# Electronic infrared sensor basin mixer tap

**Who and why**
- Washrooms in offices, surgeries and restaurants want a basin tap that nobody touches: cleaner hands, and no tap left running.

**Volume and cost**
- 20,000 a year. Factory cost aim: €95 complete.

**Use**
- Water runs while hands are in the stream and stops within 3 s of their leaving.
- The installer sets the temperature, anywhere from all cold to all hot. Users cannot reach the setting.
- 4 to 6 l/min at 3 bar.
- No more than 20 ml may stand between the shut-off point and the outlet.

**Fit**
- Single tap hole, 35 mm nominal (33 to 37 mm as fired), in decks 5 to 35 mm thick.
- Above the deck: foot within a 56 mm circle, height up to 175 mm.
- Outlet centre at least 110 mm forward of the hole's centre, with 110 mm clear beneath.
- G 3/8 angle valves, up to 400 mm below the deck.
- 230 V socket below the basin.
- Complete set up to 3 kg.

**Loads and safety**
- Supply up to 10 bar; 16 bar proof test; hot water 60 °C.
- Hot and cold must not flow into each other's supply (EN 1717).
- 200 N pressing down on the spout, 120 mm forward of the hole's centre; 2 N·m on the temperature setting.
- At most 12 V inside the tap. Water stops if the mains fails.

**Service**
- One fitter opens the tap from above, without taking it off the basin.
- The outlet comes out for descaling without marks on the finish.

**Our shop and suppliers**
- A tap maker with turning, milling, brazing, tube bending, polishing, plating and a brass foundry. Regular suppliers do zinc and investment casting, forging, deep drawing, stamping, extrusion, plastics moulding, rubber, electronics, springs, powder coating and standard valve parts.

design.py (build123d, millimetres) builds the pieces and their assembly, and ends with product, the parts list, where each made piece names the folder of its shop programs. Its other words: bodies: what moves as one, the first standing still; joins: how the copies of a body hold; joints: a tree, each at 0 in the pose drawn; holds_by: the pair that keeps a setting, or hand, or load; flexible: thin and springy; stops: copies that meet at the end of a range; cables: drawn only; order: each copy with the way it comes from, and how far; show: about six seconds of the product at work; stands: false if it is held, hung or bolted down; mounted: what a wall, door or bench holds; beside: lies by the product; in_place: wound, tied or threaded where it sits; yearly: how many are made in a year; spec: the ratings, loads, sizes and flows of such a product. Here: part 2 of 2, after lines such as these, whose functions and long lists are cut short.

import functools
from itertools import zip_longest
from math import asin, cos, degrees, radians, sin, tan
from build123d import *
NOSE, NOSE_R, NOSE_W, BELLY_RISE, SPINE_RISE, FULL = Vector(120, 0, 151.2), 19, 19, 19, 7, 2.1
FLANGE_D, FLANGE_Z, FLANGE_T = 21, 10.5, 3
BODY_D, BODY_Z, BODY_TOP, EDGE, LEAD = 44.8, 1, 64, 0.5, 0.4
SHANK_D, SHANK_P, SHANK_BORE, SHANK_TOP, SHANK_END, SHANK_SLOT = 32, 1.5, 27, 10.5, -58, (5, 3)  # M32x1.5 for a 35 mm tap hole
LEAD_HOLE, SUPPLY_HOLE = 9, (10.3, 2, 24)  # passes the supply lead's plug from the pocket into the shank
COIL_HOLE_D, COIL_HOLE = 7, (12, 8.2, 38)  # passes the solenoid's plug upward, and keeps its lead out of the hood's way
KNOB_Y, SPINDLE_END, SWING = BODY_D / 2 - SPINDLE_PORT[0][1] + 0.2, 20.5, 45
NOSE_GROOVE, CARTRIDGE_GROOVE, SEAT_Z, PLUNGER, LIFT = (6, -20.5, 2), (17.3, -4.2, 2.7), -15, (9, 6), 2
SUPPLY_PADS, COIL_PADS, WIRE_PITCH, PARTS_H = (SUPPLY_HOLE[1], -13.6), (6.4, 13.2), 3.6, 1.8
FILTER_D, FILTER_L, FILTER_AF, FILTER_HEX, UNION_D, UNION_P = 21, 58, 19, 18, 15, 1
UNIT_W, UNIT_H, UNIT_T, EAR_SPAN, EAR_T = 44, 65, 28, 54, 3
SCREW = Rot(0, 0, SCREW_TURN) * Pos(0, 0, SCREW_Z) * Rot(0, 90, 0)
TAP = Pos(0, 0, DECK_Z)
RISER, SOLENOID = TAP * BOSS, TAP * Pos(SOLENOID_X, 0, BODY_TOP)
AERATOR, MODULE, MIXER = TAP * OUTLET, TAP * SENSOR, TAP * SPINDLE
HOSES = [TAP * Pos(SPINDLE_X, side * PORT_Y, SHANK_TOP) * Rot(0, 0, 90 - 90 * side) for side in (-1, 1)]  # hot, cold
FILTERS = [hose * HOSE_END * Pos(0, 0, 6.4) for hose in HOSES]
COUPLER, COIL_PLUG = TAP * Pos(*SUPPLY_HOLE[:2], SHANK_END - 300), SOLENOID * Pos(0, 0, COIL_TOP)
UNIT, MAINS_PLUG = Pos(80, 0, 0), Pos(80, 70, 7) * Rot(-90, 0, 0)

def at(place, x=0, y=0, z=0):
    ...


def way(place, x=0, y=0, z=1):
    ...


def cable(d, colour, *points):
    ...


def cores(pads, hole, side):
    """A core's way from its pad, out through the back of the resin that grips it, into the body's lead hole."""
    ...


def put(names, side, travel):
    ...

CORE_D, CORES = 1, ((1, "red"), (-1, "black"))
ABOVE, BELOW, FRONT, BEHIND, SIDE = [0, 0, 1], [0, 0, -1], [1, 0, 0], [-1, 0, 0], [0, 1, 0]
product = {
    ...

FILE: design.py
    "joints": [
        {"name": "temperature", "type": "hinge", "on": "tap", "moves": "spindle", "at": at(MIXER), "axis": SIDE, "range": [-SWING, SWING],
         "holds_by": ["Spindle ring-1", "Valve body-1"]},
        {"name": "valve", "type": "slide", "on": "tap", "moves": "plunger", "at": at(SOLENOID, z=SEAT_Z), "axis": ABOVE, "range": [0, LIFT],
         "holds_by": ["Plunger-1", "Solenoid-1"]},  # shut by its spring, open by its coil
    ],
    "stops": [
        *({"joint": "temperature", "at": end, "between": ["Spindle-1", "Stop screw-1"]} for end in (-SWING, SWING)),
        *({"joint": "valve", "at": end, "between": ["Plunger-1", "Solenoid-1"]} for end in (0, LIFT)),
    ],
    "cables": [
        # Each pair of cores runs in one sheath
        *(cable(CORE_D, colour, *cores(SUPPLY_PADS, SUPPLY_HOLE, side), (at(TAP, SUPPLY_HOLE[0], SUPPLY_HOLE[1] + side * CORE_D / 2, SHANK_TOP), BELOW),
                (at(COUPLER, y=side * CORE_D / 2), BELOW)) for side, colour in CORES),
        *(cable(CORE_D, colour, *cores(COIL_PADS, COIL_HOLE, side), *((at(TAP, COIL_HOLE[0] - 2, COIL_HOLE[1] + side * CORE_D / 2, z), ABOVE) for z in (48, BODY_TOP)),
                (at(COIL_PLUG, side * CORE_D / 2, 12, 9), ABOVE), (at(COIL_PLUG, side * CORE_D / 2, 0, 9), BELOW)) for side, colour in CORES),
        cable(3, "black", (at(COUPLER, z=-36), BELOW), (at(UNIT, -12, -UNIT_H / 2 - 25, 30), [1, 0, -1]), (at(UNIT, 0, -UNIT_H / 2, UNIT_T / 2), SIDE)),
        cable(5, "black", (at(UNIT, 0, UNIT_H / 2, UNIT_T / 2), SIDE), (at(MAINS_PLUG), SIDE)),
    ],
    "order": [
        put("Valve body-1", ABOVE, 10),
        put("Gallery plug-1", BEHIND, 12),
        put("Hood ring-1", ABOVE, 65),
        put("Shank-1", BELOW, 15),
        {"group": "spindle", "steps": [{"put": ["Spindle-1"]}, put("Spindle ring-1", [0, -1, 0], 35), put("Pilot ring-1", [0, -1, 0], 10)]},
        put("@spindle", SIDE, 45),
        put("Stop screw-1", ABOVE, 30),
        {"group": "solenoid", "steps": [{"put": ["Solenoid-1", "Plunger-1"]}, put("Solenoid ring-1", BELOW, 25), put("Nose ring-1", BELOW, 8)]},
        put("@solenoid", ABOVE, 28),
        {"group": "sensor", "steps": [{"put": ["Sensor case-1"]}, put("Eye pane-1, Eye pane-2", BEHIND, 12), put("Sensor board-1", BEHIND, 10),
                                      {"put": ["Potting-1"], "in_place": "poured"}]},
        put("@sensor", FRONT, 18),
        put("Sensor screw-1", FRONT, 20),
        put("Coil coupler-1", ABOVE, 10),
        {"group": "riser", "steps": [{"put": ["Riser-1"]}, put("Spigot ring-1", BELOW, 10), put("Head ring-1", ABOVE, 18), put("Head ring-2", ABOVE, 14),
                                     put("Check valve-1", ABOVE, 18), put("Snap ring-1", ABOVE, 8)]},
        {"group": "hood", "steps": [{"put": ["Hood-1"]}, put("Window-1", FRONT, 10), put("@riser", BELOW, 120)]},
        put("@hood", ABOVE, 110),
        put("Hood screw-1", way(SCREW), 15),
        {"group": "aerator", "steps": [{"put": ["Aerator sleeve-1"]}, put("Aerator insert-1", way(AERATOR), 18), put("Aerator washer-1", way(AERATOR), 10)]},
        put("@aerator", way(AERATOR, z=-1), 22),
        put("Base seal-1", BELOW, 65),
        put("Rubber washer-1", BELOW, 45),
        put("Steel washer-1", BELOW, 45),
        put("Ring nut-1", BELOW, 40),
        put("Clamp screw-1, Clamp screw-2", BELOW, 15),
        # The filter units are packed loose: the fitter joins them to the hoses under the basin, after the ring nut
        *(step for n, place in enumerate(FILTERS, 1) for step in (
            {"group": f"hose {n}", "steps": [{"put": [f"Hose-{n}"]}, put(f"Spigot ring-{n + 1}", ABOVE, 15), put(f"Union washer-{n}", way(place, z=-1), 15)]},
            put(f"@hose {n}", BELOW, 85),
            {"group": f"filter {n}", "steps": [{"put": [f"Filter housing-{n}"]}, put(f"Check valve-{n + 1}", way(place), 15),
                                               put(f"Strainer-{n}", way(place, z=-1), 45), put(f"Inlet washer-{n}", way(place, z=-1), 15)]},
            put(f"@filter {n}", way(place, z=-1), 15))),
        put("Power unit-1, Lead coupler-1, Mains plug-1, Service key-1", FRONT, 20),
    ],
    "show": [
        {"move": {"temperature": SWING}, "seconds": 0.8}, {"move": {"temperature": -SWING}, "seconds": 1.2}, {"move": {"temperature": 0}, "seconds": 0.8},
        {"light": True, "seconds": 0.8}, {"move": {"valve": LIFT}, "seconds": 0.4}, {"light": True, "seconds": 1.6}, {"move": {"valve": 0}, "seconds": 0.4},
    ],
    "stands": False,
    "mounted": ["Base seal-1", "Rubber washer-1", "Service key-1"],
    "beside": ["Service key-1"],
    "spec": {
        "volts": 230, "watts": 5,
        "mates": [["Filter housing-1", "G3/8"], ["Filter housing-2", "G3/8"], ["Hood-1", "M24x1"]],
        # The spout sees the supply's pressure too, since the flow regulator sits in the aerator
        "loads": [*({"in": copy, "bar": 10} for copy in ("Filter housing-1", "Valve body-1", "Riser-1", "Hood-1")), {"joint": "temperature", "newton_metres": 2},
                  {"on": "Hood-1", "newtons": 200, "way": BELOW, "at": at(TAP, NOSE.X, 0, NOSE.Z)}],
        "flows": [{"of": "water", "bar": 10, "in": inlet, "out": at(AERATOR, z=FLANGE_Z - 2), "bore": 2,
                   "open": {"valve": LIFT}, "shut": {"valve": 0}}
                  for inlet in [at(place, z=5 - FILTER_L) for place in FILTERS] + [at(place, z=3) for place in HOSES]],
    },
}
